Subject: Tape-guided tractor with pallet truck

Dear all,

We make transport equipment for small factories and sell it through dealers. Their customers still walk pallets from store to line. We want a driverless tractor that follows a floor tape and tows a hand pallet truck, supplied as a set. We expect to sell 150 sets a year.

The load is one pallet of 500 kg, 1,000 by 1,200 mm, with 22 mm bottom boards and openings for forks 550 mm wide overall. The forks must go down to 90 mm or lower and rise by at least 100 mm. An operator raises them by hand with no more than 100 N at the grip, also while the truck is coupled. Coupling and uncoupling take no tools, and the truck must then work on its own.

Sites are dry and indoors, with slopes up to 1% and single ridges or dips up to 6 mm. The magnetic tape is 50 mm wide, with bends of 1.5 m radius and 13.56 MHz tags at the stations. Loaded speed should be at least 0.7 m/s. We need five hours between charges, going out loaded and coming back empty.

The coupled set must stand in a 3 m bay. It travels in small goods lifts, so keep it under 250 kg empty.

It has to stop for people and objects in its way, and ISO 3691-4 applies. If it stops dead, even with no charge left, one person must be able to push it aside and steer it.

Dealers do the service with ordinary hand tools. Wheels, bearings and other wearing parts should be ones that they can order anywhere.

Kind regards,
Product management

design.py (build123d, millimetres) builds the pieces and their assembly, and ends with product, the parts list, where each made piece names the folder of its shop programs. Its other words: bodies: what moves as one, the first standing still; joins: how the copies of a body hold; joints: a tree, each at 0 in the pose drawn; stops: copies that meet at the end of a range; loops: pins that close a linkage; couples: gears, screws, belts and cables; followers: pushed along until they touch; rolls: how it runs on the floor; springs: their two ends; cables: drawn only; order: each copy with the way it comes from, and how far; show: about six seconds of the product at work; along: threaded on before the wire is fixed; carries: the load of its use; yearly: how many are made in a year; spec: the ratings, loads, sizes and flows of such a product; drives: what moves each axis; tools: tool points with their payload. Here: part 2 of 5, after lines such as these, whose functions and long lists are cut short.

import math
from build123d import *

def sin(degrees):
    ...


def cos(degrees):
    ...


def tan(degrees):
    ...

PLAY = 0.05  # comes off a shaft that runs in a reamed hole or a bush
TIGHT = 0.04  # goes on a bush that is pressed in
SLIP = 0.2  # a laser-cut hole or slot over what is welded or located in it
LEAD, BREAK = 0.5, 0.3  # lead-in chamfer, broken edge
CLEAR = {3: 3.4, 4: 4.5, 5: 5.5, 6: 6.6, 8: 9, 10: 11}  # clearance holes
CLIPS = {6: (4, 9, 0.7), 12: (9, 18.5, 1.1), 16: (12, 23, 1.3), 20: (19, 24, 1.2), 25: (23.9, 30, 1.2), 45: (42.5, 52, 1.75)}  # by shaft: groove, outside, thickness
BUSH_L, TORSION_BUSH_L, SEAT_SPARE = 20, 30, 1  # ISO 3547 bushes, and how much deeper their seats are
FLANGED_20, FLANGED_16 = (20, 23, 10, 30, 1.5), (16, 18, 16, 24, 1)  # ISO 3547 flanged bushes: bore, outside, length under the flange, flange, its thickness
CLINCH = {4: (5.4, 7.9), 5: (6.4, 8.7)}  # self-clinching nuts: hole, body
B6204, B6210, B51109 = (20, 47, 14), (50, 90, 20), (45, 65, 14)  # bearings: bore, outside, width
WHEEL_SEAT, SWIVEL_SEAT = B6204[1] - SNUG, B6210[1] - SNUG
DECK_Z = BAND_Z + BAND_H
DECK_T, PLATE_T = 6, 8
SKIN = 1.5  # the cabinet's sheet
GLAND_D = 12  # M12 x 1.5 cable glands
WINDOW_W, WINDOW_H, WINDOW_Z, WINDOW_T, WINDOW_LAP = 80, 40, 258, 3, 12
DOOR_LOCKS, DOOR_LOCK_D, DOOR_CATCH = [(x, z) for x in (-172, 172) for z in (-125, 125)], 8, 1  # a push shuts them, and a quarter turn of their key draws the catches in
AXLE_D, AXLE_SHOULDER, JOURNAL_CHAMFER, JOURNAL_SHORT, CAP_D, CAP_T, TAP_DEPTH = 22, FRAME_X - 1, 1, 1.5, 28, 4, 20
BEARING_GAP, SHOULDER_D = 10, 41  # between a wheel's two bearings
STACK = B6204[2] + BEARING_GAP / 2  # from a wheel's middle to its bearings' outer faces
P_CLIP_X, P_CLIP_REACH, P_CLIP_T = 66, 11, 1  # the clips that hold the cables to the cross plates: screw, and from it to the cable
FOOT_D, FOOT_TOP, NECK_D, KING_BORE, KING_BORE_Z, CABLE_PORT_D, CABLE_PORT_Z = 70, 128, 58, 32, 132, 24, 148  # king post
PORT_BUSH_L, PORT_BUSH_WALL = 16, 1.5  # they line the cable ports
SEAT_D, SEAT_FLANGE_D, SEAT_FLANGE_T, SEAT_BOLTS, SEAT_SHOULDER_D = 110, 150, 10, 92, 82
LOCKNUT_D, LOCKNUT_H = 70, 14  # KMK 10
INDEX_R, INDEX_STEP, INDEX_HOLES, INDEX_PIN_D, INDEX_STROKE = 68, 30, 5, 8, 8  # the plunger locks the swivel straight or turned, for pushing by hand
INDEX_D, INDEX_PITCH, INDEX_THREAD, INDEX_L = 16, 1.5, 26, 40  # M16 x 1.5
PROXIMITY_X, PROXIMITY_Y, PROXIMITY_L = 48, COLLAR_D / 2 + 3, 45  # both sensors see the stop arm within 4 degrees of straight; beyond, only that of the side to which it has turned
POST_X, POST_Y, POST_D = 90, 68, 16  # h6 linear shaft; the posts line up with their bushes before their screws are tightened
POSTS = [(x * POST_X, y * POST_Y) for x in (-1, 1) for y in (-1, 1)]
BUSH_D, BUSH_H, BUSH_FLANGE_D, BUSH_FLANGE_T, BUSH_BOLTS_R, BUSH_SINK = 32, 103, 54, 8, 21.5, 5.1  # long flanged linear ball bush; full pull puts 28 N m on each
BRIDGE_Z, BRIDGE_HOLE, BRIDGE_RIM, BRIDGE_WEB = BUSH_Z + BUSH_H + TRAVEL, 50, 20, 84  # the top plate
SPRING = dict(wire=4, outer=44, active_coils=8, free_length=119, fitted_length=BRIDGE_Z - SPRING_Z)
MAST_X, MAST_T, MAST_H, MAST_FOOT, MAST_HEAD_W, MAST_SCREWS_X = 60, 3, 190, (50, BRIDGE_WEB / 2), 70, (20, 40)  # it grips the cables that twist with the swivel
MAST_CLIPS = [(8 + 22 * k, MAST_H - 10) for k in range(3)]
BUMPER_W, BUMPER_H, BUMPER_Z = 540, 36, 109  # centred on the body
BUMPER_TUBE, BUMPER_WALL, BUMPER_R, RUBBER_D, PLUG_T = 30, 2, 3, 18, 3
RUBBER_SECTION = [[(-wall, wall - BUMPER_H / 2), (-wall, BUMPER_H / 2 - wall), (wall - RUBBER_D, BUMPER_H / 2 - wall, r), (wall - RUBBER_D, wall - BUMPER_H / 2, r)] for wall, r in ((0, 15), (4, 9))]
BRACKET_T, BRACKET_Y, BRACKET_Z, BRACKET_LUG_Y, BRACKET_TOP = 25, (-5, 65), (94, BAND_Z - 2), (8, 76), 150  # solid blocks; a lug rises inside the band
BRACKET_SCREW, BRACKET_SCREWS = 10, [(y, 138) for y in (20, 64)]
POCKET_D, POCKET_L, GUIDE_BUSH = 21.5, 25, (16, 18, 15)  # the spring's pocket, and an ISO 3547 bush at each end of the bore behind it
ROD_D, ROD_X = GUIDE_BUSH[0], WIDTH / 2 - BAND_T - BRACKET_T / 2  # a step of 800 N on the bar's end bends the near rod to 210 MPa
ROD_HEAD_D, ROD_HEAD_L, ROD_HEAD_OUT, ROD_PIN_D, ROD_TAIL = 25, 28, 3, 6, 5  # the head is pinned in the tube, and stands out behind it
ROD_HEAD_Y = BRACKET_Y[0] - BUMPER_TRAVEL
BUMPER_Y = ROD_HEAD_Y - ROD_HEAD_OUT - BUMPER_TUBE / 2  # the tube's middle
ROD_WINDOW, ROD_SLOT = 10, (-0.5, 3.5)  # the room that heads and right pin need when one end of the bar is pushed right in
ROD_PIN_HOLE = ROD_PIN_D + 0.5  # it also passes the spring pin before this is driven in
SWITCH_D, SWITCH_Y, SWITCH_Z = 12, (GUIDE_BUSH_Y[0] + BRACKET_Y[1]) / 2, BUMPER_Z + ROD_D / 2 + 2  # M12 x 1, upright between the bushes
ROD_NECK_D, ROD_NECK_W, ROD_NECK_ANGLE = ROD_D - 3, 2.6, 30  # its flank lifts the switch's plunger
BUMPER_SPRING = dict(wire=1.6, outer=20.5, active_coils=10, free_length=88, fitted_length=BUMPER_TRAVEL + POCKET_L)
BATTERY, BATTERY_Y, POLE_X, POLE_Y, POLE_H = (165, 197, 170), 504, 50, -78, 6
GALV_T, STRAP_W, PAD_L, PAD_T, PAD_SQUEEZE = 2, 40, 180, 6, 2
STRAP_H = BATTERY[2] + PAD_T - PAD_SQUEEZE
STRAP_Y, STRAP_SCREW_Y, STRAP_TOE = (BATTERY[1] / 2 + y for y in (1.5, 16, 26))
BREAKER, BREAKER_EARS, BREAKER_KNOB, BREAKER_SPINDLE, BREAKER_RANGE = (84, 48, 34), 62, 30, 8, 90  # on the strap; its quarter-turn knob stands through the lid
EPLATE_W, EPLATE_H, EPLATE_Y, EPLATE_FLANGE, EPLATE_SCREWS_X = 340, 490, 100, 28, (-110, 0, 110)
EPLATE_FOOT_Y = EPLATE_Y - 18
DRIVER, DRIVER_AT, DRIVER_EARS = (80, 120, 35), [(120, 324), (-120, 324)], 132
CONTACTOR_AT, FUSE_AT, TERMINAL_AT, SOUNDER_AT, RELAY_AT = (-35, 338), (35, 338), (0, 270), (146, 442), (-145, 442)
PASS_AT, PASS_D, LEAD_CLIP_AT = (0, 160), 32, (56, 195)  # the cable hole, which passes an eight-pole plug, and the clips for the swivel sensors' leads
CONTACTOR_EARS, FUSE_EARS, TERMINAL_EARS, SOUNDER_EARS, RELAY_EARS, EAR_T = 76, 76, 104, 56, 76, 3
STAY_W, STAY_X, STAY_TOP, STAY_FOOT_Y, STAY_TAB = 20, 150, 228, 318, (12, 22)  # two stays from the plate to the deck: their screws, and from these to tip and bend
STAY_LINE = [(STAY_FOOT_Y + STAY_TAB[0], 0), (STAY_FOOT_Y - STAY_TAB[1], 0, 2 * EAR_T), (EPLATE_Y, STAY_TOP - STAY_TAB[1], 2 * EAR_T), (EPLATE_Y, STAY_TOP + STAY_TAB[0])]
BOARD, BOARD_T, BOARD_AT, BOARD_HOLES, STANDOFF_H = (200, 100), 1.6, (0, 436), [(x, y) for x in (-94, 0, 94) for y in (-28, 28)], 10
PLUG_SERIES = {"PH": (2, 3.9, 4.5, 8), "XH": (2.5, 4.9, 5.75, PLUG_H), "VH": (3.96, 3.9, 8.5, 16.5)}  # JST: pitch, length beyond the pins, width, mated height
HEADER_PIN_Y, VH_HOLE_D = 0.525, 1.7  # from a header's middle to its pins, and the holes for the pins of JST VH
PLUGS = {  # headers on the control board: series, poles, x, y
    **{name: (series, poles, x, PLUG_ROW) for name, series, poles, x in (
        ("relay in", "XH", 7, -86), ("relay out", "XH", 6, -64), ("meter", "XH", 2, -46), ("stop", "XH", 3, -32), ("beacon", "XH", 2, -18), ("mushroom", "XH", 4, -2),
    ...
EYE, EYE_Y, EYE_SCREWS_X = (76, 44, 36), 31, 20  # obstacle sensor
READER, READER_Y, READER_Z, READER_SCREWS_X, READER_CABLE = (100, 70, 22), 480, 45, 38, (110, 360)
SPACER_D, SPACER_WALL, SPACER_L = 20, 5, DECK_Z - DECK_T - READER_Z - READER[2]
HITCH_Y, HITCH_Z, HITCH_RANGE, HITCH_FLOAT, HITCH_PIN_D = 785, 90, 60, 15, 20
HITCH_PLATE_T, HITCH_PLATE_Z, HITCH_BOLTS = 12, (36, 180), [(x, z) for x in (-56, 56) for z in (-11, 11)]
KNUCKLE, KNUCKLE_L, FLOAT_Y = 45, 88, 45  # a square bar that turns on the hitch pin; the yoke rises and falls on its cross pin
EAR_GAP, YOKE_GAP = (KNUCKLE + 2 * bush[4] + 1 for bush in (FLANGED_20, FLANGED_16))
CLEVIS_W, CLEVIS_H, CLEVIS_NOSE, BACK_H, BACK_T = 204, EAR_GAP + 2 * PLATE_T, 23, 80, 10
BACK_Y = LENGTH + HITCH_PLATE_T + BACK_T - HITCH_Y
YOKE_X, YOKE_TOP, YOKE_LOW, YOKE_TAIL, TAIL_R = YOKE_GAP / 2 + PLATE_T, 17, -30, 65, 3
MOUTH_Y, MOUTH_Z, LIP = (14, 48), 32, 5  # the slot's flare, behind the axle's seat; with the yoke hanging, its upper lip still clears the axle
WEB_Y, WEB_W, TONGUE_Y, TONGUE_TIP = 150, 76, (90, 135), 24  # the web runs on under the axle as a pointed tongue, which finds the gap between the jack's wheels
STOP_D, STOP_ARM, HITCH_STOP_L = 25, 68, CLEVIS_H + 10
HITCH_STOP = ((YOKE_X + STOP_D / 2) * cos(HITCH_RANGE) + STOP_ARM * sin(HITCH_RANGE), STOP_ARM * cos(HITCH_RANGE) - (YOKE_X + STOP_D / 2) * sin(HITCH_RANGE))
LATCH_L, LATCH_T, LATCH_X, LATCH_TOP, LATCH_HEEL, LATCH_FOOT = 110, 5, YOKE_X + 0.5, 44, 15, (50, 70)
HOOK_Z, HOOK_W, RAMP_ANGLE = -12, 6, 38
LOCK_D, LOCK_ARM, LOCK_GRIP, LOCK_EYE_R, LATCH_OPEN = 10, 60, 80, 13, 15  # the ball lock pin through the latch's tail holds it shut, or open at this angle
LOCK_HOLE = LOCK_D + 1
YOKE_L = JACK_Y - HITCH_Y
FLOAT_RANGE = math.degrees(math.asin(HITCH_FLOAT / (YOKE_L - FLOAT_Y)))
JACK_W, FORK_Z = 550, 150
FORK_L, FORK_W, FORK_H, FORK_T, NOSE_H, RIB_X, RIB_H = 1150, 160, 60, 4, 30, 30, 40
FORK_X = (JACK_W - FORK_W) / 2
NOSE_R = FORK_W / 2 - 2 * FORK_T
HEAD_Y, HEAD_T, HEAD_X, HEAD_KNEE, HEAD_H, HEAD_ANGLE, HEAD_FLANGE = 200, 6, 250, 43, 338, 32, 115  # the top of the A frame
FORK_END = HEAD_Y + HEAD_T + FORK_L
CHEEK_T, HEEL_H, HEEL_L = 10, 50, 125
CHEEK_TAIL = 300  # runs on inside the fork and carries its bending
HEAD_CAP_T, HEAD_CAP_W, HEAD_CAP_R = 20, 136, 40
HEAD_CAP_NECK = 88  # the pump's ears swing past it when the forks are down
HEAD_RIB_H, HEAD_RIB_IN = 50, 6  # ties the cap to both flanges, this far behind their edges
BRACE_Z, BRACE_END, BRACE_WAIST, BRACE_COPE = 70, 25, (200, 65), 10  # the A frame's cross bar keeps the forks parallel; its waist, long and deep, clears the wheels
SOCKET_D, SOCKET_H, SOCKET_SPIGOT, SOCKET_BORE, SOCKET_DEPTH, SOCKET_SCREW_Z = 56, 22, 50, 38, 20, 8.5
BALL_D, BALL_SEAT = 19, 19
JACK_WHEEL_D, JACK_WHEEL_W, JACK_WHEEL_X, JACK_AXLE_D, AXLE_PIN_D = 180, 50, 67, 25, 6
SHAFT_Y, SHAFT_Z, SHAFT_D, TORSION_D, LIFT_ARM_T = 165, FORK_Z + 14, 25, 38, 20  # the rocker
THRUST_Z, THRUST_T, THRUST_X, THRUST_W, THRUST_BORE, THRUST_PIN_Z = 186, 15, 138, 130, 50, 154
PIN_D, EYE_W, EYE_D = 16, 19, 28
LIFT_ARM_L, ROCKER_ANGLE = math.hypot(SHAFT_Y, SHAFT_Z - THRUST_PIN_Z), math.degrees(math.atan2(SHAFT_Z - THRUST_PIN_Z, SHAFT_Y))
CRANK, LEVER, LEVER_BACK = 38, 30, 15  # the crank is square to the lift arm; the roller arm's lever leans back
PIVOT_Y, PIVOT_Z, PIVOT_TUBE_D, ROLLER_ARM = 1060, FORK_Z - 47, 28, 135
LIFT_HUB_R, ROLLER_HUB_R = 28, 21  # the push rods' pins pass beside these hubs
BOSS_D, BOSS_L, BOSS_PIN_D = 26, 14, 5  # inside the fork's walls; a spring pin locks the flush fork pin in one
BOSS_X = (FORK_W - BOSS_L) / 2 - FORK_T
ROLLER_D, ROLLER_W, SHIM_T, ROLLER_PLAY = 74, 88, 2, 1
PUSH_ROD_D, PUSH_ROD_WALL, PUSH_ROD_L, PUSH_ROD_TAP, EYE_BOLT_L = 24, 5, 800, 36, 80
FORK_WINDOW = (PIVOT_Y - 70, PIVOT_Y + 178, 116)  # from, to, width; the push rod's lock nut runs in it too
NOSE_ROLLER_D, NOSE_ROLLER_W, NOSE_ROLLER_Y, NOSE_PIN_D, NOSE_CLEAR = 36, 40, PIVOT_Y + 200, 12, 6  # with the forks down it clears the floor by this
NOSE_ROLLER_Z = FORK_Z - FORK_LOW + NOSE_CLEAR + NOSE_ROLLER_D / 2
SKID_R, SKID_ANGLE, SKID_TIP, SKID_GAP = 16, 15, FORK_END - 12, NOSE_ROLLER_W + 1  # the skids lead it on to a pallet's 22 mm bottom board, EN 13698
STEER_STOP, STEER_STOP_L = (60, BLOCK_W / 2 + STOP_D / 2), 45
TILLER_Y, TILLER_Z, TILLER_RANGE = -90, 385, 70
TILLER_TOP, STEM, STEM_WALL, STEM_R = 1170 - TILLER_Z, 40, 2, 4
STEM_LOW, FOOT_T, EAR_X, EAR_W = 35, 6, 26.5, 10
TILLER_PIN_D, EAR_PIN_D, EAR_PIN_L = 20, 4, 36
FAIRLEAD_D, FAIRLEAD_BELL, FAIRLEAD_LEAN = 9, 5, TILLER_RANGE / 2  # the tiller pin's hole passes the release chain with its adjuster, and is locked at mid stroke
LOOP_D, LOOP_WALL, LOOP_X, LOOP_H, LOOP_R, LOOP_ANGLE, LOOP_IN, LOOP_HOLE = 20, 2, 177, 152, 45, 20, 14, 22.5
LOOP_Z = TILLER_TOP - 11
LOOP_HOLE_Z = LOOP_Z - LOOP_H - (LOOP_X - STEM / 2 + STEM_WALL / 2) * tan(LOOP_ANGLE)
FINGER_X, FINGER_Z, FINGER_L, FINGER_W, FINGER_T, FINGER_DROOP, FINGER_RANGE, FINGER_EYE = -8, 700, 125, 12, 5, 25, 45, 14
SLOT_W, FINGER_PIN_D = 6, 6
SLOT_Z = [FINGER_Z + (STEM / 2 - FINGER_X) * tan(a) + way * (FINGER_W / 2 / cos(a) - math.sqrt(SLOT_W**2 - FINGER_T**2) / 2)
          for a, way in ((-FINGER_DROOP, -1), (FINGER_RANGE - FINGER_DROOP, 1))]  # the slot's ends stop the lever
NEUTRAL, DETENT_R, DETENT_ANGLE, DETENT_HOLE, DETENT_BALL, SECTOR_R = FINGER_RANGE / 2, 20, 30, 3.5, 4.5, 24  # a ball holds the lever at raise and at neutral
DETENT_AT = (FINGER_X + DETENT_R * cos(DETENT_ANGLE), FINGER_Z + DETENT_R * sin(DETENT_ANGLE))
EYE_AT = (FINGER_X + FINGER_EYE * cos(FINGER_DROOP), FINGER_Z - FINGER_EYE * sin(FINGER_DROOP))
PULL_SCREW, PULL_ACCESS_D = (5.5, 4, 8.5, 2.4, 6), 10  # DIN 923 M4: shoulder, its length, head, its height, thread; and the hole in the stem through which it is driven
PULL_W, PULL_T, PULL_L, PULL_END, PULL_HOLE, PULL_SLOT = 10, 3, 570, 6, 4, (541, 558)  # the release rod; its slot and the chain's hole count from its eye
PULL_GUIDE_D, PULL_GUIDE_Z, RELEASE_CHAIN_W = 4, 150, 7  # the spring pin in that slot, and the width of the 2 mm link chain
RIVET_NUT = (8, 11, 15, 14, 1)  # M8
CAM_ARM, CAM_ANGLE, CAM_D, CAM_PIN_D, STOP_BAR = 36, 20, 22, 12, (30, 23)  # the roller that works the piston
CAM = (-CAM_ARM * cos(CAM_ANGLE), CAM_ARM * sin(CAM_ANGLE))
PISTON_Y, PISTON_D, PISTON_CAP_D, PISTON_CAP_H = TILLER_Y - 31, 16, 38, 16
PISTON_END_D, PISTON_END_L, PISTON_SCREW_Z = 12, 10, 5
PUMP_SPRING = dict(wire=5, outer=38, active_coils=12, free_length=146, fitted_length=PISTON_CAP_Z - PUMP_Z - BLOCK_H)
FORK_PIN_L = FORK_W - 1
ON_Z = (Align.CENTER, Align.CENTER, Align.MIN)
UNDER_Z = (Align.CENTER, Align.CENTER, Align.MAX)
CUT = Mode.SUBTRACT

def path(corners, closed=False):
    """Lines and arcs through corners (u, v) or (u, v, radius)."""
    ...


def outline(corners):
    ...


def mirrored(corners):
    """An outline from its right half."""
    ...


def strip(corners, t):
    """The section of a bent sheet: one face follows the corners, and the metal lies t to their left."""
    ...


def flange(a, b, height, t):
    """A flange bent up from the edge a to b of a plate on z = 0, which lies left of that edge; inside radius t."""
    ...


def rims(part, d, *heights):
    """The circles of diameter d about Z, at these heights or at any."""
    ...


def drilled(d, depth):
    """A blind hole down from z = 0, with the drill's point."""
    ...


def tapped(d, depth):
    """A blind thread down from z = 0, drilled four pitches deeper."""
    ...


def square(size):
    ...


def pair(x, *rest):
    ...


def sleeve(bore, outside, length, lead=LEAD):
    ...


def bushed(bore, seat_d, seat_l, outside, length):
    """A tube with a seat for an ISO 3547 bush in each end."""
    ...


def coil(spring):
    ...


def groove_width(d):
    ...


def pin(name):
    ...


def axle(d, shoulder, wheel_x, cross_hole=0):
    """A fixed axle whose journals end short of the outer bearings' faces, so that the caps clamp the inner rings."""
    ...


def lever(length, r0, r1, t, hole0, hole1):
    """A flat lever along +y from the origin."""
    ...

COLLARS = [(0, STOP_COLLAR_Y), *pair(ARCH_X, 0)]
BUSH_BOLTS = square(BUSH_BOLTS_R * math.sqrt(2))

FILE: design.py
def make_carrier():
    """The guide bushes pass it from below, and the springs stand on it."""
    with BuildPart() as part:
        with BuildSketch():
            RectangleRounded(2 * POST_X + BUSH_FLANGE_D, 2 * POST_Y + BUSH_FLANGE_D, 12)
            Circle((SEAT_D + SLIP) / 2, mode=CUT)
            for spots, d in ((POSTS, BUSH_D + SLIP), (square(SEAT_BOLTS), CLEAR[8]), (COLLARS, 8)):
                with Locations(spots):
                    Circle(d / 2, mode=CUT)
            with Locations(POSTS), Locations(BUSH_BOLTS):
                Circle(5 / 2, mode=CUT)
        extrude(amount=PLATE_T)
    return part.part


def make_top_plate():
    """Its notches leave room for a hand on the index plunger, and for the swivel sensors' leads."""
    x, y, notch = POST_X + SPRING["outer"] / 2, POST_Y + SPRING["outer"] / 2, POST_X - SPRING["outer"] / 2
    with BuildPart() as part:
        with BuildSketch():
            add(mirrored([(notch, -BRIDGE_WEB / 2, 8), (notch, -y, BRIDGE_RIM), (x, -y, BRIDGE_RIM), (x, y, BRIDGE_RIM), (notch, y, BRIDGE_RIM), (notch, BRIDGE_WEB / 2, 8)]))
            Circle(BRIDGE_HOLE / 2, mode=CUT)
            with Locations(POSTS):
                Circle(CLEAR[8] / 2, mode=CUT)
            with Locations([(MAST_X + u, MAST_FOOT[1] / 2) for u in MAST_SCREWS_X]):
                Circle(6 / 2, mode=CUT)
        extrude(amount=DECK_T)
    return part.part


def make_cable_mast():
    """It stands edge-on to the service opening, with its clips on the face x = 0."""
    toe, foot_w = MAST_FOOT
    with BuildPart() as part:
        with BuildSketch(Plane.XZ):
            add(strip([(0, MAST_H), (0, 0, 2 * MAST_T), (toe, 0)], MAST_T))
        extrude(amount=-MAST_HEAD_W)
        with BuildSketch(Plane.YZ):
            add(outline([(0, 0), (foot_w, 0), (foot_w, MAST_H / 2), (MAST_HEAD_W, MAST_H - 25, 10), (MAST_HEAD_W, MAST_H, 5), (0, MAST_H, 5)]))
            with Locations(MAST_CLIPS):
                Circle(4 / 2, mode=CUT)
        extrude(amount=toe, mode=Mode.INTERSECT)
        with Locations([(u, foot_w / 2, MAST_T) for u in MAST_SCREWS_X]):
            Hole(CLEAR[6] / 2)
    return part.part


def make_guide_post():
    """A length of hardened and ground shaft; its soft core is tapped."""
    end = (BRIDGE_Z - DECK_Z) / 2
    with BuildPart() as part:
        Cylinder(POST_D / 2, 2 * end)
        chamfer(rims(part, POST_D), LEAD)
        with Locations(Pos(0, 0, end), Pos(0, 0, -end) * Rot(180, 0, 0)):
            add(tapped(8, TAP_DEPTH), mode=CUT)
    return part.part


def make_suspension_spring():
    return coil(SPRING)


# Bumper

def make_bumper_tube():
    """It turns on the left rod's pin, and the right rod's runs in a slot, so that either end gives alone."""
    with BuildPart() as part:
        with BuildSketch(Plane.YZ):
            RectangleRounded(BUMPER_TUBE, BUMPER_TUBE, BUMPER_R)
            RectangleRounded(BUMPER_TUBE - 2 * BUMPER_WALL, BUMPER_TUBE - 2 * BUMPER_WALL, BUMPER_R - BUMPER_WALL, mode=CUT)
        extrude(amount=BUMPER_W / 2 - PLUG_T, both=True)
        with BuildSketch(Plane.XZ):
            with Locations(pair(ROD_X, 0)):
                SlotCenterToCenter(ROD_WINDOW, ROD_HEAD_D + 3 * SLIP)
        extrude(amount=-BUMPER_TUBE, mode=CUT)
        with BuildSketch():
            with Locations((-ROD_X, 0)):
                Circle(ROD_PIN_HOLE / 2)
            with Locations((ROD_X + sum(ROD_SLOT) / 2, 0)):
                SlotCenterToCenter(ROD_SLOT[1] - ROD_SLOT[0], ROD_PIN_HOLE)
        extrude(amount=BUMPER_TUBE, both=True, mode=CUT)
    return part.part


def make_bumper_rubber():
    """A hollow D profile, its flat back at y = 0."""
    with BuildPart() as part:
        with BuildSketch(Plane.YZ):
            add(outline(RUBBER_SECTION[0]))
            add(outline(RUBBER_SECTION[1]), mode=CUT)
        extrude(amount=BUMPER_W / 2, both=True)
    return part.part


ROD_L, ROD_CLIP_Z, ROD_NECK_Z = (y - ROD_HEAD_Y for y in (BRACKET_Y[1] + ROD_TAIL, BRACKET_Y[1], SWITCH_Y))
ROD_NECK_RAMP = (ROD_D - PLAY - ROD_NECK_D) / 2 / tan(ROD_NECK_ANGLE)


def make_bumper_rod():
    """Its head, under z = 0, seats the spring and lands on the bracket; the clip at its tail only holds it against the spring."""
    r, neck, flat = (ROD_D - PLAY) / 2, ROD_NECK_D / 2, ROD_NECK_W / 2
    with BuildPart() as part:
        with BuildSketch(Plane.XZ):
            add(outline([(0, -ROD_HEAD_L), (ROD_HEAD_D / 2, -ROD_HEAD_L), (ROD_HEAD_D / 2, 0), (r, 0), (r, ROD_NECK_Z - flat - ROD_NECK_RAMP), (neck, ROD_NECK_Z - flat),
                         (neck, ROD_NECK_Z + flat), (r, ROD_NECK_Z + flat + ROD_NECK_RAMP), (r, ROD_L), (0, ROD_L)]))
        revolve(axis=Axis.Z)
        chamfer(rims(part, ROD_HEAD_D, -ROD_HEAD_L) + rims(part, 2 * r, ROD_L), LEAD)
        with BuildSketch(Plane.XY.offset(ROD_CLIP_Z + CLIPS[ROD_D][2] / 2)):
            Circle(ROD_D / 2)
            Circle(CLIPS[ROD_D][0] / 2, mode=CUT)
        extrude(amount=groove_width(ROD_D) / 2, both=True, mode=CUT)
        with Locations(Plane.XZ * Pos(0, BUMPER_Y - ROD_HEAD_Y)):
            Hole(ROD_PIN_D / 2)
    return part.part


def bracket_plate():
    (front, back), (low, under), (lug_front, lug_back) = BRACKET_Y, BRACKET_Z, BRACKET_LUG_Y
    with BuildPart() as part:
        with BuildSketch(Plane.YZ):
            add(outline([(front, low, 3), (back, low, 3), (back, under, 3), (lug_back, under, 3), (lug_back, BRACKET_TOP, 3), (lug_front, BRACKET_TOP, 3), (lug_front, under, 3), (front, under, 3)]))
        extrude(amount=BRACKET_T / 2, both=True)
    return part.part


def make_bumper_bracket():
    """Alike for both sides, with the rod in its middle plane."""
    with BuildPart() as part:
        add(bracket_plate())
        with Locations([Plane.YZ * Pos(*p) for p in BRACKET_SCREWS]):
            Hole(BRACKET_SCREW / 2)
        with Locations(Plane.XZ.offset(-BRACKET_Y[0]) * Pos(0, BUMPER_Z)):
            CounterBoreHole(GUIDE_BUSH[1] / 2, POCKET_D / 2, POCKET_L)
        with Locations((0, SWITCH_Y, BRACKET_TOP)):
            Cylinder(SWITCH_D / 2, BRACKET_TOP - BUMPER_Z, align=UNDER_Z, mode=CUT)
    return part.part


def make_bumper_spring():
    return coil(BUMPER_SPRING)


# Supply and controls

def ears(at, span, upright=True):
    return [(at[0], at[1] + s * span / 2) if upright else (at[0] + s * span / 2, at[1]) for s in (-1, 1)]


EPLATE_NUTS = [*[p for at in DRIVER_AT for p in ears(at, DRIVER_EARS)], *ears(CONTACTOR_AT, CONTACTOR_EARS), *ears(FUSE_AT, FUSE_EARS),
               *ears(TERMINAL_AT, TERMINAL_EARS, upright=False), *ears(SOUNDER_AT, SOUNDER_EARS), *ears(RELAY_AT, RELAY_EARS), *pair(STAY_X, STAY_TOP)]
CLIP_NUTS = pair(*LEAD_CLIP_AT)[::-1]  # left, right
STANDOFFS = [(BOARD_AT[0] + x, BOARD_AT[1] + y) for x, y in BOARD_HOLES]


def make_electrical_plate():
    """Its flanges point to +z, away from the parts that it carries; its foot stands on y = 0."""
    x, low = EPLATE_W / 2 - 2 * GALV_T, 2 * GALV_T
    with BuildPart() as part:
        with BuildSketch():
            add(mirrored([(x, low), (x, EPLATE_H)]))
            for spots, d in ((EPLATE_NUTS + CLIP_NUTS, CLINCH[4][0]), (STANDOFFS, 4.2), ([PASS_AT], PASS_D)):
                with Locations([(-u, v) for u, v in spots]):
                    Circle(d / 2, mode=CUT)
        extrude(amount=GALV_T)
        for a, b in (((x, low + GALV_T), (x, EPLATE_H)), ((-x, EPLATE_H), (-x, low + GALV_T)), ((GALV_T - x, low), (x - GALV_T, low))):
            add(flange(a, b, EPLATE_FLANGE, GALV_T))
        with BuildSketch(Plane.XZ):
            with Locations([(u, EPLATE_Y - EPLATE_FOOT_Y) for u in EPLATE_SCREWS_X]):
                Circle(CLEAR[6] / 2)
        extrude(amount=-GALV_T, mode=CUT)
    return part.part


def make_plate_stay():
    with BuildPart() as part:
        with BuildSketch(Plane.YZ):
            add(strip(STAY_LINE, -EAR_T))
        extrude(amount=STAY_W / 2, both=True)
        with Locations((0, STAY_FOOT_Y, EAR_T)):
            Hole(CLEAR[6] / 2)
        with Locations(Plane.XZ.offset(-EPLATE_Y) * Pos(0, STAY_TOP)):
            Hole(CLEAR[4] / 2)
    return part.part


def header_pins(series, poles, x, y):
    return [(x + PLUG_SERIES[series][0] * (k - (poles - 1) / 2), y + HEADER_PIN_Y) for k in range(poles)]


def make_control_board():
    with BuildPart() as part:
        with BuildSketch():
            RectangleRounded(*BOARD, 3)
            with Locations(BOARD_HOLES):
                Circle(3.2 / 2, mode=CUT)
            with Locations([pin for plug in PLUGS.values() if plug[0] == "VH" for pin in header_pins(*plug)]):
                Circle(VH_HOLE_D / 2, mode=CUT)
        extrude(amount=BOARD_T)
    return part.part


def make_battery_tray():
    x = BATTERY[0] + 1 + GALV_T + 2
    with BuildPart() as part:
        with BuildSketch(Plane.XZ):
            add(strip([(-x, 30), (-x, 0, 2 * GALV_T), (x, 0, 2 * GALV_T), (x, 30)], GALV_T))
        extrude(amount=STRAP_TOE, both=True)
        with Locations([(0, s * STRAP_SCREW_Y) for s in (-1, 1)] + pair(READER_SCREWS_X, READER_Y - BATTERY_Y)):
            Hole(CLEAR[6] / 2)
    return part.part

def make_battery_strap():
    y, toe = STRAP_Y, STRAP_TOE
    with BuildPart() as part:
        with BuildSketch(Plane.YZ):
            add(strip([(-toe, 0), (-y, 0, 2 * GALV_T), (-y, STRAP_H, GALV_T), (y, STRAP_H, GALV_T), (y, 0, 2 * GALV_T), (toe, 0)], GALV_T))
        extrude(amount=STRAP_W / 2, both=True)
        with Locations([(0, s * STRAP_SCREW_Y) for s in (-1, 1)]):
            Hole(CLEAR[6] / 2)
        with Locations(ears((0, 0), BREAKER_EARS)):
            Hole(4 / 2)
    return part.part


def make_reader_spacer():
    return sleeve(SPACER_D - 2 * SPACER_WALL, SPACER_D, SPACER_L, lead=0)


def make_sensor_bracket():
    """The obstacle sensor tilts between its arms, and their screws clamp it."""
    x, pivot = EYE[0] / 2 + GALV_T, WINDOW_Z - DECK_Z
    with BuildPart() as part:
        with BuildSketch(Plane.XZ):
            add(strip([(-x, pivot + 10), (-x, 0, 2 * GALV_T), (x, 0, 2 * GALV_T), (x, pivot + 10)], GALV_T))
        extrude(amount=15, both=True)
        with Locations(pair(EYE_SCREWS_X, 0)):
            Hole(CLEAR[6] / 2)
        with Locations(Plane.YZ * Pos(0, pivot)):
            Hole(CLEAR[4] / 2)
    return part.part


# Hitch: origins on the hitch pin, at the height of the jack's axle

def make_clevis_back():
    with BuildPart() as part:
        with BuildSketch(Plane.XZ.offset(-BACK_Y)):
            RectangleRounded(CLEVIS_W + 4, BACK_H, 6)
            with Locations(HITCH_BOLTS):
                Circle(CLEAR[10] / 2, mode=CUT)
        extrude(amount=BACK_T)
    return part.part


def make_clevis_ear():
    with BuildPart() as part:
        with BuildSketch():
            add(mirrored([(CLEVIS_W / 2, BACK_Y), (CLEVIS_W / 2, CLEVIS_NOSE, 25)]))
            Circle(HITCH_PIN_D / 2, mode=CUT)
            with Locations(pair(*HITCH_STOP)):
                Circle((STOP_D + SLIP) / 2, mode=CUT)
        extrude(amount=PLATE_T / 2, both=True)
    return part.part


def make_hitch_stop():
    with BuildPart() as part:
        Cylinder(STOP_D / 2, HITCH_STOP_L)
    return part.part


def make_knuckle():
    with BuildPart() as part:
        with Locations((0, (KNUCKLE_L - KNUCKLE) / 2)):
            Box(KNUCKLE, KNUCKLE_L, KNUCKLE)
        Hole(FLANGED_20[1] / 2)  # ISO 3547 bushes
        with Locations(Plane.YZ * Pos(FLOAT_Y, 0)):
            Hole(FLANGED_16[1] / 2)
    return part.part


def make_yoke_cheek():
    """Its flared slot finds the jack's axle, which lifts the hanging yoke; its tail meets the clevis at each end of the float."""
    slot, pivot, (throat, end) = JACK_AXLE_D / 2 + SLIP, YOKE_L - LATCH_L, (YOKE_L + y for y in MOUTH_Y)
    tail = TAIL_R + (EAR_GAP / 2 - TAIL_R - (YOKE_TAIL - TAIL_R) * sin(FLOAT_RANGE)) / cos(FLOAT_RANGE)
    with BuildPart() as part:
        with BuildSketch(Plane.YZ):
            add(outline([(FLOAT_Y - YOKE_TAIL, tail, TAIL_R), (WEB_Y - 40, tail), (WEB_Y, YOKE_TOP), (YOKE_L - 40, YOKE_TOP, 20), (end, MOUTH_Z + LIP, 2), (end, MOUTH_Z, 2), (throat, slot, 20),
                         (YOKE_L - slot, slot, slot), (YOKE_L - slot, -slot, slot), (throat, -slot, 20), (end, YOKE_LOW + 3), (end, YOKE_LOW), (WEB_Y, YOKE_LOW), (WEB_Y - 40, -tail), (FLOAT_Y - YOKE_TAIL, -tail, TAIL_R)]))
            with Locations((FLOAT_Y, 0), (pivot, 0)):
                Circle(PIN_D / 2, mode=CUT)
            with Locations([(pivot - LOCK_ARM * cos(a), -LOCK_ARM * sin(a)) for a in (0, LATCH_OPEN)]):
                Circle(LOCK_HOLE / 2, mode=CUT)
        extrude(amount=PLATE_T / 2, both=True)
    return part.part


def make_yoke_web():
    """The cheeks stand on it, and its edges are the latch's stops."""
    with BuildPart() as part:
        with BuildSketch():
            add(mirrored([(WEB_W / 2, WEB_Y, 6), (WEB_W / 2, YOKE_L + TONGUE_Y[0], 30), (TONGUE_TIP / 2, YOKE_L + TONGUE_Y[1], 10)]))
            with Locations((0, (WEB_Y + YOKE_L) / 2)):
                SlotOverall(YOKE_L - WEB_Y - 100, YOKE_GAP - 16, rotation=90, mode=CUT)
        extrude(amount=-DECK_T)
    return part.part


def make_latch():
    """Its origin is its pivot, and its feet rest on the yoke's web. The axle lifts it by the ramp, and it drops behind; the pull runs through the pivot, and a pin locks its tail."""
    x, r, top, knee = LATCH_X + LATCH_T, JACK_AXLE_D / 2, LATCH_TOP + LATCH_T, MOUTH_Z + LIP
    hook, bridge, tail = LATCH_L + r + SLIP, LATCH_L - 35, -LOCK_ARM - LOCK_EYE_R
    nose = hook + HOOK_W + (MOUTH_Z - HOOK_Z) / tan(RAMP_ANGLE)
    with BuildPart() as part:
        with BuildSketch(Plane.XZ):
            add(strip([(x, YOKE_LOW), (x, top, 2 * LATCH_T), (-x, top, 2 * LATCH_T), (-x, YOKE_LOW)], LATCH_T))
        extrude(amount=2 * LATCH_L, both=True)
        with BuildSketch(Plane.YZ):
            add(outline([(-LATCH_HEEL, top), (-LATCH_HEEL, LOCK_EYE_R, 4), (tail, LOCK_EYE_R, LOCK_EYE_R), (tail, -LOCK_EYE_R, LOCK_EYE_R), (-LOCK_ARM + 20, -LOCK_EYE_R), (0, -17, 30), (LATCH_FOOT[0], YOKE_LOW, 10),
                         (LATCH_FOOT[1], YOKE_LOW, 4), (LATCH_L - 20, r + 1, 12), (hook, r + 1, r), (hook, HOOK_Z, 2), (hook + HOOK_W, HOOK_Z, 2), (nose, MOUTH_Z, 3), (nose, knee, 2),
                         (bridge, knee), (bridge, top)]))
            Circle(PIN_D / 2, mode=CUT)
            with Locations((-LOCK_ARM, 0)):
                Circle((LOCK_D + SLIP) / 2, mode=CUT)
        extrude(amount=x, both=True, mode=Mode.INTERSECT)
        with BuildSketch(Plane.XY.offset(LATCH_TOP)):
            with Locations((0, 35)):
                SlotOverall(50, 22, rotation=90)  # for two fingers
        extrude(amount=LATCH_T, mode=CUT)
    return part.part


# The jack's frame: heights count from the forks' top

def make_fork():
    nose, half = FORK_END - NOSE_R, FORK_W / 2
    with BuildPart() as part:
        with BuildSketch(Plane.XZ.offset(-HEAD_Y)):
            add(strip([(half, -FORK_H), (half, 0, 2 * FORK_T), (-half, 0, 2 * FORK_T), (-half, -FORK_H)], FORK_T))
        extrude(amount=HEAD_Y - nose)
        with BuildSketch():
            with Locations((0, nose)):
                Circle(NOSE_R)
        extrude(amount=-FORK_T)
        with BuildSketch():
            with Locations((0, (FORK_WINDOW[0] + FORK_WINDOW[1]) / 2)):
                RectangleRounded(FORK_WINDOW[2], FORK_WINDOW[1] - FORK_WINDOW[0], 12)
        extrude(amount=-FORK_T, mode=CUT)
        with BuildSketch(Plane.YZ):
            add(outline([(PIVOT_Y + 60, -FORK_H), (nose, -FORK_H), (nose, -NOSE_H - 10)]))
            with Locations((PIVOT_Y, PIVOT_Z - FORK_Z)):
                Circle(PIN_D / 2)
        extrude(amount=half, both=True, mode=CUT)
    return part.part


def make_fork_nose():
    with BuildPart() as part:
        with BuildSketch(Plane.XZ):
            with Locations((NOSE_R, 0)):
                Rectangle(FORK_T, NOSE_H, align=(Align.MIN, Align.MAX))
        revolve(axis=Axis.Z, revolution_arc=180)
    return part.part


def make_fork_boss():
    with BuildPart() as part:
        Cylinder(BOSS_D / 2, BOSS_L)
        Hole(PIN_D / 2)
        with Locations(Plane.XZ):
            Hole(BOSS_PIN_D / 2)
    return part.part


def make_fork_skid():
    """A pair hangs under each fork's tip, and carries the nose roller."""
    z, back = NOSE_ROLLER_Z - FORK_Z, NOSE_ROLLER_Y - SKID_R
    heel = z - SKID_R / cos(SKID_ANGLE) - SKID_R * tan(SKID_ANGLE)
    with BuildPart() as part:
        with BuildSketch(Plane.YZ):
            add(outline([(back, -FORK_T), (back, heel, SKID_R), (SKID_TIP, heel + (SKID_TIP - back) * tan(SKID_ANGLE), 8), (SKID_TIP, -FORK_T)]))
            with Locations((NOSE_ROLLER_Y, z)):
                Circle(NOSE_PIN_D / 2, mode=CUT)
            with Locations((NOSE_ROLLER_Y + 42, -28)):
                SlotOverall(56, 28, mode=CUT)
        extrude(amount=FORK_T / 2, both=True)
    return part.part


def make_fork_rib():
    end = FORK_WINDOW[0] - 10
    with BuildPart() as part:
        with BuildSketch(Plane.YZ):
            add(outline([(HEAD_Y + 20, 0), (HEAD_Y + 20, -RIB_H, 5), (end - 200, -RIB_H, 50), (end, -15, 5), (end, 0)]))
        extrude(amount=FORK_T / 2, both=True)
    return part.part


def make_head():
    """The A frame, drawn lying on its back: y is up, and its flanges point to the pump."""
    def edge(y):
        return HEAD_X - 2 * HEAD_T / cos(HEAD_ANGLE) - (y - HEAD_KNEE) * tan(HEAD_ANGLE), y

    drop, between = 2 * HEAD_T * sin(HEAD_ANGLE), FORK_X - FORK_W / 2
    low, high = edge(HEAD_KNEE - drop), edge(HEAD_H - drop)
    with BuildPart() as part:
        with BuildSketch():
            add(mirrored([(between, -FORK_H), (between, 0, 2 * FORK_T), (HEAD_X, 0), edge(HEAD_KNEE - 2 * HEAD_T / sin(HEAD_ANGLE)), edge(HEAD_H)]))
        extrude(amount=HEAD_T)
        add(flange(low, high, HEAD_FLANGE, HEAD_T))
        add(flange((-high[0], high[1]), (-low[0], low[1]), HEAD_FLANGE, HEAD_T))
    return part.part


def flange_x(z):
    """The inner face of the head's flange at this height."""
    return HEAD_X - HEAD_T / cos(HEAD_ANGLE) - (z - HEAD_KNEE) * tan(HEAD_ANGLE)


def make_head_rib():
    with BuildPart() as part:
        with BuildSketch(Plane.XZ):
            add(mirrored([(flange_x(z), z) for z in (HEAD_H - HEAD_RIB_H, HEAD_H)]))
        extrude(amount=-HEAD_T)
    return part.part


def make_head_brace():
    """Lies flat above the rocker, welded to the head's back and both flanges; its corners are coped for the bends."""
    half, deep = flange_x(BRACE_Z + HEAD_T), HEAD_FLANGE - HEAD_T - HEAD_RIB_IN
    with BuildPart() as part:
        with BuildSketch():
            add(mirrored([(BRACE_WAIST[0] / 2, -BRACE_WAIST[1], 150), (half - BRACE_END, -deep, 20), (half, -deep), (half, -BRACE_COPE), (half - BRACE_COPE, 0)]))
        extrude(amount=HEAD_T)
    return part.part


def make_cheek():
    front, top = HEAD_Y + HEAD_T - HEAD_FLANGE, HEAD_KNEE - HEAD_T * sin(HEAD_ANGLE)
    with BuildPart() as part:
        with BuildSketch(Plane.YZ):
            add(outline([(front - 15, -FORK_H), (HEAD_Y + CHEEK_TAIL / 4, -FORK_H, 100), (HEAD_Y + CHEEK_TAIL, -20, 5), (HEAD_Y + CHEEK_TAIL, -FORK_T), (HEAD_Y, -FORK_T),
                         (HEAD_Y, top - 6), (HEAD_Y - 6, top), (front, top), (front - 15, 0)]))
            with Locations((SHAFT_Y, SHAFT_Z - FORK_Z)):
                Circle(SHAFT_D / 2, mode=CUT)
        extrude(amount=CHEEK_T / 2, both=True)
    return part.part


def make_heel():
    with BuildPart() as part:
        Box(JACK_W / 2 - HEAD_X, HEEL_L, HEEL_H)
    return part.part


def make_head_cap():
    back, half = HEAD_Y + HEAD_T, HEAD_CAP_W / 2
    with BuildPart() as part:
        with BuildSketch():
            add(mirrored([(HEAD_CAP_R - 3, -HEAD_CAP_R, 34), (HEAD_CAP_NECK / 2, HEAD_CAP_R, 40), (half, back - HEAD_FLANGE - 10, 30), (half, back + 5, 8)]))
            Circle((SOCKET_SPIGOT + SLIP) / 2, mode=CUT)
        extrude(amount=HEAD_CAP_T)
    return part.part


BALL_POCKET = BALL_SEAT + BALL_D / 2 / sin(59) - (BALL_D + SLIP) / 2 / tan(59)  # the ball bears on the drill's cone


def make_ram_socket():
    top = SOCKET_H + HEAD_CAP_T
    with BuildPart() as part:
        Cylinder(SOCKET_D / 2, SOCKET_H, align=ON_Z)
        Cylinder(SOCKET_SPIGOT / 2, top, align=ON_Z)
        Cylinder(SOCKET_BORE / 2, SOCKET_DEPTH, align=ON_Z, mode=CUT)
        chamfer(rims(part, SOCKET_D, 0) + rims(part, SOCKET_BORE, 0) + rims(part, SOCKET_SPIGOT, top), 1)
        add(drilled(BALL_D + SLIP, BALL_POCKET), rotation=(180, 0, 0), mode=CUT)
        with Locations(Plane.YZ * Pos(0, SOCKET_SCREW_Z)):
            Cylinder(6 / 2, SOCKET_D, align=ON_Z, mode=CUT)
    return part.part


# The jack's lifting gear

TORSION_L, PIVOT_TUBE_L = 2 * (HEAD_X - CHEEK_T) - 1, FORK_W - 2 * (FORK_T + BOSS_L) - 1


def make_torsion_tube():
    return bushed(SHAFT_D + 1, SHAFT_D + 3, TORSION_BUSH_L, TORSION_D, TORSION_L)


def make_lift_arm():
    return lever(LIFT_ARM_L, LIFT_HUB_R, 19, LIFT_ARM_T, TORSION_D + SLIP, PIN_D + 2)  # ISO 3547 bush


def make_crank():
    return lever(CRANK, 28, 16, PLATE_T, TORSION_D + SLIP, PIN_D)


def make_push_rod():
    with BuildPart() as part:
        Cylinder(PUSH_ROD_D / 2, PUSH_ROD_L)
        Hole(PUSH_ROD_D / 2 - PUSH_ROD_WALL)
        with Locations([(0, 0, s * (PUSH_ROD_L - PUSH_ROD_TAP) / 2) for s in (-1, 1)]):
            Cylinder(16 / 2, PUSH_ROD_TAP, mode=CUT)
    return part.part


def make_pivot_tube():
    return bushed(PIN_D + 1, PIN_D + 2, BUSH_L, PIVOT_TUBE_D, PIVOT_TUBE_L)


def make_roller_arm():
    return lever(ROLLER_ARM, ROLLER_HUB_R, 20, PLATE_T, PIVOT_TUBE_D + SLIP, B6204[0])


def make_roller_lever():
    return lever(LEVER, 22, 15, PLATE_T, PIVOT_TUBE_D + SLIP, PIN_D)


def make_roller_spacer():
    return sleeve(B6204[0] + SLIP, CAP_D, ROLLER_W - 2 * B6204[2])


def make_nose_roller():
    return sleeve(NOSE_PIN_D + SLIP, NOSE_ROLLER_D, NOSE_ROLLER_W)


def make_thrust_plate():
    with BuildPart() as part:
        with BuildSketch():
            add(mirrored([(70, -THRUST_W / 2, 40), (THRUST_X, -25), (THRUST_X, 25), (70, THRUST_W / 2, 40)]))
            Circle(THRUST_BORE / 2, mode=CUT)
            with Locations(pair(*STEER_STOP)):
                Circle((STOP_D + SLIP) / 2, mode=CUT)
        extrude(amount=THRUST_T)
    return part.part


def make_thrust_bush():
    """Shut in between the thrust bearing and the post's clip; its bore allows for closing as it is pressed in."""
    return sleeve(B51109[0] + PLAY, THRUST_BORE + TIGHT, THRUST_T)


def make_steering_stop():
    with BuildPart() as part:
        Cylinder(STOP_D / 2, STEER_STOP_L, align=ON_Z)
    return part.part


def make_thrust_ear():
    top = THRUST_Z + THRUST_T + 5 - THRUST_PIN_Z
    with BuildPart() as part:
        with BuildSketch(Plane.YZ):
            add(mirrored([(17, -20, 15), (31, top - 25), (31, top, 4)]))
            Circle(PIN_D / 2, mode=CUT)
        extrude(amount=THRUST_T / 2, both=True)
    return part.part


def make_jack_axle():
    return axle(JACK_AXLE_D, JACK_WHEEL_X - STACK, JACK_WHEEL_X, cross_hole=AXLE_PIN_D)


# The tiller

def make_tiller_stem():
    with BuildPart() as part:
        with BuildSketch(Plane.XY.offset(STEM_LOW)):
            RectangleRounded(STEM, STEM, STEM_R)
            RectangleRounded(STEM - 2 * STEM_WALL, STEM - 2 * STEM_WALL, STEM_R - STEM_WALL, mode=CUT)
        extrude(amount=TILLER_TOP - STEM_LOW)
        with Locations(Plane.YZ * Pos(0, LOOP_HOLE_Z)):
            Cylinder(LOOP_HOLE / 2, STEM, mode=CUT)
        with Locations(Plane.XZ * Pos(FINGER_X, FINGER_Z)):
            Cylinder(FINGER_PIN_D / 2, STEM, mode=CUT)
        with Locations(Plane.XZ.offset(-STEM / 2) * Pos(*DETENT_AT)):
            Hole(RIVET_NUT[1] / 2, 2 * STEM_WALL)
        with Locations(Plane.XZ.offset(STEM / 2) * Pos(*EYE_AT)):
            Hole(PULL_ACCESS_D / 2, 2 * STEM_WALL)
        with Locations(Plane.XZ * Pos(0, PULL_GUIDE_Z)):
            Cylinder(PULL_GUIDE_D / 2, STEM, mode=CUT)
        with BuildSketch(Plane.YZ):
            with Locations((0, sum(SLOT_Z) / 2)):
                SlotCenterToCenter(SLOT_Z[1] - SLOT_Z[0], SLOT_W, rotation=90)
        extrude(amount=STEM, mode=CUT)
    return part.part


LOOP_LINE = [(STEM / 2, LOOP_Z), (LOOP_X, LOOP_Z, LOOP_R), (LOOP_X, LOOP_Z - LOOP_H, LOOP_R), (LOOP_IN, LOOP_Z - LOOP_H - (LOOP_X - LOOP_IN) * tan(LOOP_ANGLE))]


def make_tiller_loop():
    """Half of the loop: it butts on the stem above and enters it below."""
    with BuildPart() as part:
        with BuildSketch(Plane.YZ.offset(STEM / 2)):
            with Locations((0, LOOP_Z)):
                Circle(LOOP_D / 2)
                Circle(LOOP_D / 2 - LOOP_WALL, mode=CUT)
        sweep(path=Plane.XZ * Wire(path(LOOP_LINE)))
    return part.part


def make_tiller_foot():
    """Its tail meets the pump's stop bar at the end of the stroke."""
    tail = math.degrees(math.atan2(STOP_BAR[1], STOP_BAR[0])) - TILLER_RANGE
    with BuildPart() as part:
        with BuildSketch(Plane.YZ):
            add(outline([(14, 130, 5), (-14, 130, 5), (-22, 45, 30), (CAM[0] - 16, CAM[1] + 8, 10), (CAM[0] - 12, CAM[1] - 14, 12), (-8, -20, 16), (38 * cos(tail - 22), 38 * sin(tail - 22), 4),
                         (42 * cos(tail), 42 * sin(tail)), (19, 19 * tan(tail), 3), (19, 45)]))
            Circle(TILLER_PIN_D / 2, mode=CUT)
            with Locations(CAM):
                Circle(CAM_PIN_D / 2, mode=CUT)
        extrude(amount=FOOT_T / 2, both=True)
    return part.part


def make_cam_roller():
    return sleeve(CAM_PIN_D, CAM_D, STEM - 1)


def make_piston_cap():
    with BuildPart() as part:
        Cylinder(PISTON_CAP_D / 2, PISTON_CAP_H, align=ON_Z)
        Cylinder(PISTON_END_D / 2, PISTON_END_L, align=ON_Z, mode=CUT)
        chamfer(rims(part, PISTON_CAP_D) + rims(part, PISTON_END_D, 0), LEAD)
        with Locations(Plane.XZ * Pos(0, PISTON_SCREW_Z)):
            Cylinder(5 / 2, PISTON_CAP_D, align=ON_Z, mode=CUT)
    return part.part


def make_pump_spring():
    return coil(PUMP_SPRING)


def make_finger_lever():
    """Down, it lets the pump raise the forks; level is neutral; pulled up, it lowers them. The detent's ball runs on its sector."""
    raised = DETENT_ANGLE + FINGER_DROOP
    with BuildPart() as part:
        with BuildSketch(Plane.XZ):
            add(outline([(0, 0), (2 * SECTOR_R, 0), (2 * SECTOR_R * cos(raised + 12), 2 * SECTOR_R * sin(raised + 12))]))
            Circle(SECTOR_R, mode=Mode.INTERSECT)
            add(outline([(0, -FINGER_W / 2), (FINGER_L + 4, -FINGER_W / 2, 5), (FINGER_L + 4, FINGER_W / 2, 5), (0, FINGER_W / 2)]))
            Circle(8.5)
            Circle((FINGER_PIN_D + SLIP) / 2, mode=CUT)
            with Locations((FINGER_EYE, 0)):
                Circle(4 / 2, mode=CUT)
            with Locations([(DETENT_R * cos(a), DETENT_R * sin(a)) for a in (raised, raised - NEUTRAL)]):
                Circle(DETENT_HOLE / 2, mode=CUT)
        extrude(amount=FINGER_T / 2, both=True)
    return part.part


def make_release_rod():
    """A flat bar that hangs from the finger lever, at its origin; a pin guides its lower end, and the chain is closed through its last hole."""
    with BuildPart() as part:
        with BuildSketch(Plane.XZ):
            with Locations((0, -PULL_L / 2)):
                Rectangle(PULL_W, PULL_L + 2 * PULL_END)
            Circle((PULL_SCREW[0] + SLIP) / 2, mode=CUT)
            with Locations((0, -sum(PULL_SLOT) / 2)):
                SlotCenterToCenter(PULL_SLOT[1] - PULL_SLOT[0], PULL_GUIDE_D + 2 * SLIP, rotation=90, mode=CUT)
            with Locations((0, -PULL_L)):
                Circle(PULL_HOLE / 2, mode=CUT)
        extrude(amount=PULL_T / 2, both=True)
    return part.part


def make_rocker_shaft():
    return pin("Rocker shaft")


def make_hitch_pin():
    return pin("Hitch pin")


def make_float_pin():
    return pin("Float pin")


def make_latch_pin():
    return pin("Latch pin")


def make_torsion_shaft():
    return pin("Torsion shaft")


def make_link_pin():
    return pin("Link pin")


def make_fork_pin():
    with BuildPart() as part:
        Cylinder((PIN_D - PLAY) / 2, FORK_PIN_L)
        chamfer(part.edges().filter_by(GeomType.CIRCLE), LEAD)
        with Locations(Plane.XZ * Pos(0, BOSS_X)):
            Hole(BOSS_PIN_D / 2)
    return part.part


def make_nose_pin():
    return pin("Nose pin")


def make_roller_axle():
    return pin("Roller axle")


def make_tiller_pin():
    """The release chain bends in its bell-mouthed hole, near the tiller's axis, so that pumping pulls it by less than the valve's idle travel."""
    waist, land = FAIRLEAD_D / 2, TILLER_PIN_D / 2 - FAIRLEAD_BELL
    with BuildPart() as part:
        add(pin("Tiller pin"))
        with BuildSketch():
            Rectangle(waist + FAIRLEAD_BELL, 2 * TILLER_PIN_D, align=(Align.MIN, Align.CENTER))
            with Locations((waist + FAIRLEAD_BELL, 0)):
                SlotCenterToCenter(2 * land, 2 * FAIRLEAD_BELL, rotation=90, mode=CUT)
        revolve(axis=Axis.Y, mode=CUT)
        with Locations(Plane.XZ * Pos(0, EAR_X + EAR_W / 2)):
            Hole(EAR_PIN_D / 2)
    return part.part


def make_cam_pin():
    return pin("Cam pin")


def make_lever_pin():
    return pin("Lever pin")


# Standard parts

def screw(d, length, head, high, key, crown):
    with BuildPart() as part:
        Cylinder(head / 2, high, align=ON_Z)
        fillet(rims(part, head, high), crown)
        Cylinder(d / 2, length, align=UNDER_Z)
        chamfer(rims(part, d, -length), d / 10)
        with BuildSketch(Plane.XY.offset(high)):
            RegularPolygon(key / 2, 6, major_radius=False)
        extrude(amount=-high / 2, mode=CUT)
    return part.part


def cap_screw(d, length):
    head, key = {3: (5.5, 2.5), 4: (7, 3), 5: (8.5, 4), 6: (10, 5), 8: (13, 6), 10: (16, 8)}[d]  # ISO 4762
    return screw(d, length, head, d, key, d / 10)


def button_screw(d, length):
    head, high, key = {3: (5.7, 1.65, 2), 4: (7.6, 2.2, 2.5), 5: (9.5, 2.75, 3), 6: (10.5, 3.3, 4), 8: (14, 4.4, 5), 10: (17.5, 5.5, 6)}[d]  # ISO 7380
    return screw(d, length, head, high, key, 0.8 * high)


def hex_screw(d, length, flats, high):
    with BuildPart() as part:
        with BuildSketch():
            RegularPolygon(flats / 2, 6, major_radius=False)
        extrude(amount=high)
        Cylinder(d / 2, length, align=UNDER_Z)
        chamfer(rims(part, d, -length), d / 10)
    return part.part


def set_screw(d, length):
    with BuildPart() as part:
        Cylinder(d / 2, length, align=UNDER_Z)
        chamfer(rims(part, d, -length), 0.6)
        with BuildSketch():
            RegularPolygon(d / 4, 6, major_radius=False)
        extrude(amount=-2.3, mode=CUT)
    return part.part


def shoulder_screw(shoulder, shoulder_l, head, high, thread_l):
    """DIN 923 M4; its shoulder stands on z = 0."""
    with BuildPart() as part:
        Cylinder(shoulder / 2, shoulder_l, align=ON_Z)
        Cylinder(4 / 2, thread_l, align=UNDER_Z)
        with Locations((0, 0, shoulder_l)):
            Cylinder(head / 2, high, align=ON_Z)
        with Locations((0, 0, shoulder_l + high)):
            Box(head, 1, high / 2, align=UNDER_Z, mode=CUT)
    return part.part


def nut(d, flats, high, nylon=0):
    with BuildPart() as part:
        with BuildSketch():
            RegularPolygon(flats / 2, 6, major_radius=False)
        extrude(amount=high)
        Cylinder(0.45 * flats, high + nylon, align=ON_Z)
        Hole(d / 2)
    return part.part


def ring(bore, outside, high):
    return sleeve(bore, outside, high, lead=0)


def spring_pin(d, length):
    """ISO 8752, centred on the origin; its slit is left out"""
    with BuildPart() as part:
        Cylinder(d / 2, length)
        chamfer(part.edges().filter_by(GeomType.CIRCLE), BREAK)
        Hole(0.3 * d)
    return part.part


def stud(d, length):
    with BuildPart() as part:
        Cylinder(d / 2, length, align=ON_Z)
        chamfer(rims(part, d, length), d / 10)
    return part.part


def thrust_washer(lower):
    bore, outside, high = B51109
    play = PLAY * lower
    with BuildPart() as part:
        add(ring(bore + 2 * lower, outside, high / 2))
        with Locations((0, 0, high / 2 * lower - 2 - play)):
            add(ring(52 - play, 58 + play, 3), mode=CUT if lower else Mode.ADD)
    return part.part


def clip(shaft):
    """DIN 6799 on the small pins, DIN 471 on the large; open toward +x."""
    groove, outside, t = CLIPS[shaft]
    with BuildPart() as part:
        with BuildSketch():
            if shaft < 20:
                Circle(outside / 2)
            else:
                with Locations((-0.6, 0)):
                    Circle(outside / 2 - 0.5)
                with PolarLocations(groove / 2 + 2.1, 2, -math.degrees(7.6 / groove), math.degrees(15.2 / groove), endpoint=True):
                    Circle(2.2)
                    Circle(1, mode=CUT)  # for the pliers
            Circle(groove / 2, mode=CUT)
            Rectangle(outside, 0.83 * groove if shaft < 20 else 5, align=(Align.MIN, Align.CENTER), mode=CUT)
        extrude(amount=t)
    return part.part


def flanged_bush(bore, outside, length, flange_d, flange_t):
    """Its flange stands on z = 0, and its body hangs under it."""
    with BuildPart() as part:
        Cylinder(flange_d / 2, flange_t, align=ON_Z)
        Cylinder(outside / 2, length, align=UNDER_Z)
        Hole(bore / 2)
    return part.part


def pressed_bush(bore, outside, *rest):
    return flanged_bush(bore, outside + TIGHT, *rest)


def clinch_nut(d):
    return flanged_bush(d, CLINCH[d][0], 0.9, CLINCH[d][1], 2)


def cover_lock():
    """Its head stands on z = 0, and its catches pass the cover and grip behind the cabinet's sheet; the works inside are left out"""
    r, end = DOOR_LOCK_D / 2, -2 * SKIN - 7
    with BuildPart() as part:
        Cylinder(14 / 2, 2.5, align=ON_Z)
        chamfer(rims(part, 14, 2.5), 1)
        Cylinder(r, -end, align=UNDER_Z)
        chamfer(rims(part, DOOR_LOCK_D, end), LEAD)
        with BuildSketch(Plane.XZ):
            add(mirrored([(r + DOOR_CATCH, -2 * SKIN), (r - 1, end + 1)]))
        extrude(amount=2, both=True)
        with BuildSketch(Plane.XY.offset(2.5)):
            RegularPolygon(3, 3)  # for the key
        extrude(amount=-5, mode=CUT)
    return part.part


def gland():
    with BuildPart() as part:
        with Locations((0, 0, 5.5)):
            Cylinder(16.7 / 2, 16.5, align=ON_Z)
        fillet(rims(part, 16.7, 22), 4)
        with Locations((0, 0, -8)):
            Cylinder(GLAND_D / 2, 14, align=ON_Z)
        with BuildSketch():
            RegularPolygon(15 / 2, 6, major_radius=False)
        extrude(amount=3.5)
        Hole(6.5 / 2)
    return part.part


def grommet(hole, t, blind=False):
    with BuildPart() as part:
        Cylinder(hole / 2, t, align=UNDER_Z)
        with Locations((0, 0, 1), (0, 0, -t - 1)):
            Cylinder(hole / 2 + 2, 2)
        if not blind:
            Hole(hole / 2 - 2.5)
    return part.part


def port_bush():
    with BuildPart() as part:
        add(ring(CABLE_PORT_D - 2 * PORT_BUSH_WALL, CABLE_PORT_D, PORT_BUSH_L))
        fillet(rims(part, CABLE_PORT_D - 2 * PORT_BUSH_WALL), 1.2)
    return part.part

def p_clip(d):
    """Its screw stands on the origin, and its cable runs along y."""
    with BuildPart() as part:
        with BuildSketch(Plane.XZ):
            add(outline([(-5, 0), (P_CLIP_REACH, 0), (P_CLIP_REACH, 2 * P_CLIP_T), (-5, 2 * P_CLIP_T)]))
            with Locations((P_CLIP_REACH, d / 2 + P_CLIP_T)):
                Circle(d / 2 + P_CLIP_T)
                Circle(d / 2, mode=CUT)
        extrude(amount=5, both=True)
        Hole(CLEAR[4] / 2)
    return part.part


def tube_plug(w, h, wall, r):
    with BuildPart() as part:
        with BuildSketch():
            RectangleRounded(w, h, r)
        extrude(amount=PLUG_T)
        fillet(part.edges().group_by(Axis.Z)[-1], 1.5)
        with BuildSketch():
            RectangleRounded(w - 2 * wall, h - 2 * wall, r - wall)
            RectangleRounded(w - 2 * wall - 4, h - 2 * wall - 4, 1, mode=CUT)
        extrude(amount=-10)
    return part.part


def locknut():
    with BuildPart() as part:
        Cylinder(LOCKNUT_D / 2, LOCKNUT_H, align=ON_Z)
        chamfer(rims(part, LOCKNUT_D, LOCKNUT_H), 3)
        Hole(B6210[0] / 2)
        with PolarLocations(LOCKNUT_D / 2, 4):
            Box(5, 6, LOCKNUT_H, align=ON_Z, mode=CUT)
    return part.part


def guide_bush():
    """A steel case with a set of balls and a seal in each end, which are left out"""
    with BuildPart() as part:
        Cylinder(BUSH_D / 2, BUSH_H, align=ON_Z)
        Cylinder(BUSH_FLANGE_D / 2, BUSH_FLANGE_T, align=ON_Z)
        Hole((POST_D + PLAY) / 2)
        chamfer(rims(part, BUSH_D, BUSH_H) + rims(part, POST_D + PLAY), LEAD)
        with Locations(Rot(180, 0, 0)), Locations(BUSH_BOLTS):
            CounterBoreHole(CLEAR[5] / 2, 9 / 2, BUSH_SINK, BUSH_FLANGE_T)
    return part.part


def index_plunger():
    """Its nose stands on z = 0; its spring and its rest notch are inside."""
    with BuildPart() as part:
        Cylinder(INDEX_D / 2, INDEX_L, align=ON_Z)
        with BuildSketch(Plane.XY.offset(INDEX_THREAD)):
            RegularPolygon(19 / 2, 6, major_radius=False)
        extrude(amount=6)
        Hole((INDEX_PIN_D + PLAY) / 2)
        with Locations((0, 0, 10)):
            Cylinder(6, INDEX_STROKE + 3, align=ON_Z, mode=CUT)
    return part.part


def index_pin():
    with BuildPart() as part:
        add(knob(31, 18, 5, INDEX_PIN_D, INDEX_L + INDEX_STROKE))
        chamfer(rims(part, INDEX_PIN_D, 0), 1)
        with Locations((0, 0, 10 + INDEX_STROKE)):
            Cylinder(5.5, 3, align=ON_Z)
    return part.part


def proximity_sensor():
    """Its face stands on z = 0."""
    with BuildPart() as part:
        Cylinder(SWITCH_D / 2, PROXIMITY_L - 5, align=ON_Z)
        Cylinder(10 / 2, PROXIMITY_L, align=ON_Z)
        chamfer(rims(part, SWITCH_D, 0), LEAD)
    return part.part


def lock_pin():
    """Its handle stands on z = 0; the two balls near its tip are left out"""
    with BuildPart() as part:
        Cylinder(19 / 2, 14, align=ON_Z)
        fillet(rims(part, 19, 14), 3)
        Cylinder(8 / 2, 17, align=ON_Z)
        Cylinder((LOCK_D - PLAY) / 2, LOCK_GRIP + 10, align=UNDER_Z)
        chamfer(rims(part, LOCK_D - PLAY, -LOCK_GRIP - 10), 1.5)
    return part.part


def wheel_core(d, width, spread):
    """The iron or steel core of a wheel, bored from both sides for 6204 bearings whose outer faces lie spread apart."""
    with BuildPart() as part:
        Cylinder(d / 2, width)
        Hole(SHOULDER_D / 2)
        with Locations([(0, 0, s * (spread / 2 - B6204[2] + width / 2)) for s in (-1, 1)]):
            Cylinder(WHEEL_SEAT / 2, width, mode=CUT)
        if d > 100:
            with BuildSketch(Plane.XY.offset(width / 2), Plane.XY.offset(-width / 2)):
                Circle(d / 2 - 7)
                Circle(B6204[1] / 2 + 8, mode=CUT)
            extrude(amount=width / 2 - 5, both=True, mode=CUT)
    return part.part


def wheel_tyre(d, width, t):
    with BuildPart() as part:
        Cylinder(d / 2, width)
        fillet(part.edges().filter_by(GeomType.CIRCLE), 3)
        Hole(d / 2 - t)
    return part.part


def eye_bolt():
    """Its eye lies on the origin about X, and its M16 shank points to +y."""
    with BuildPart() as part:
        Cylinder(EYE_D / 2, EYE_W, rotation=(0, 90, 0))
        with BuildSketch(Plane.XZ):
            Circle(16 / 2)
        extrude(amount=-EYE_BOLT_L)
        Cylinder(PIN_D / 2, EYE_W, rotation=(0, 90, 0), mode=CUT)
    return part.part
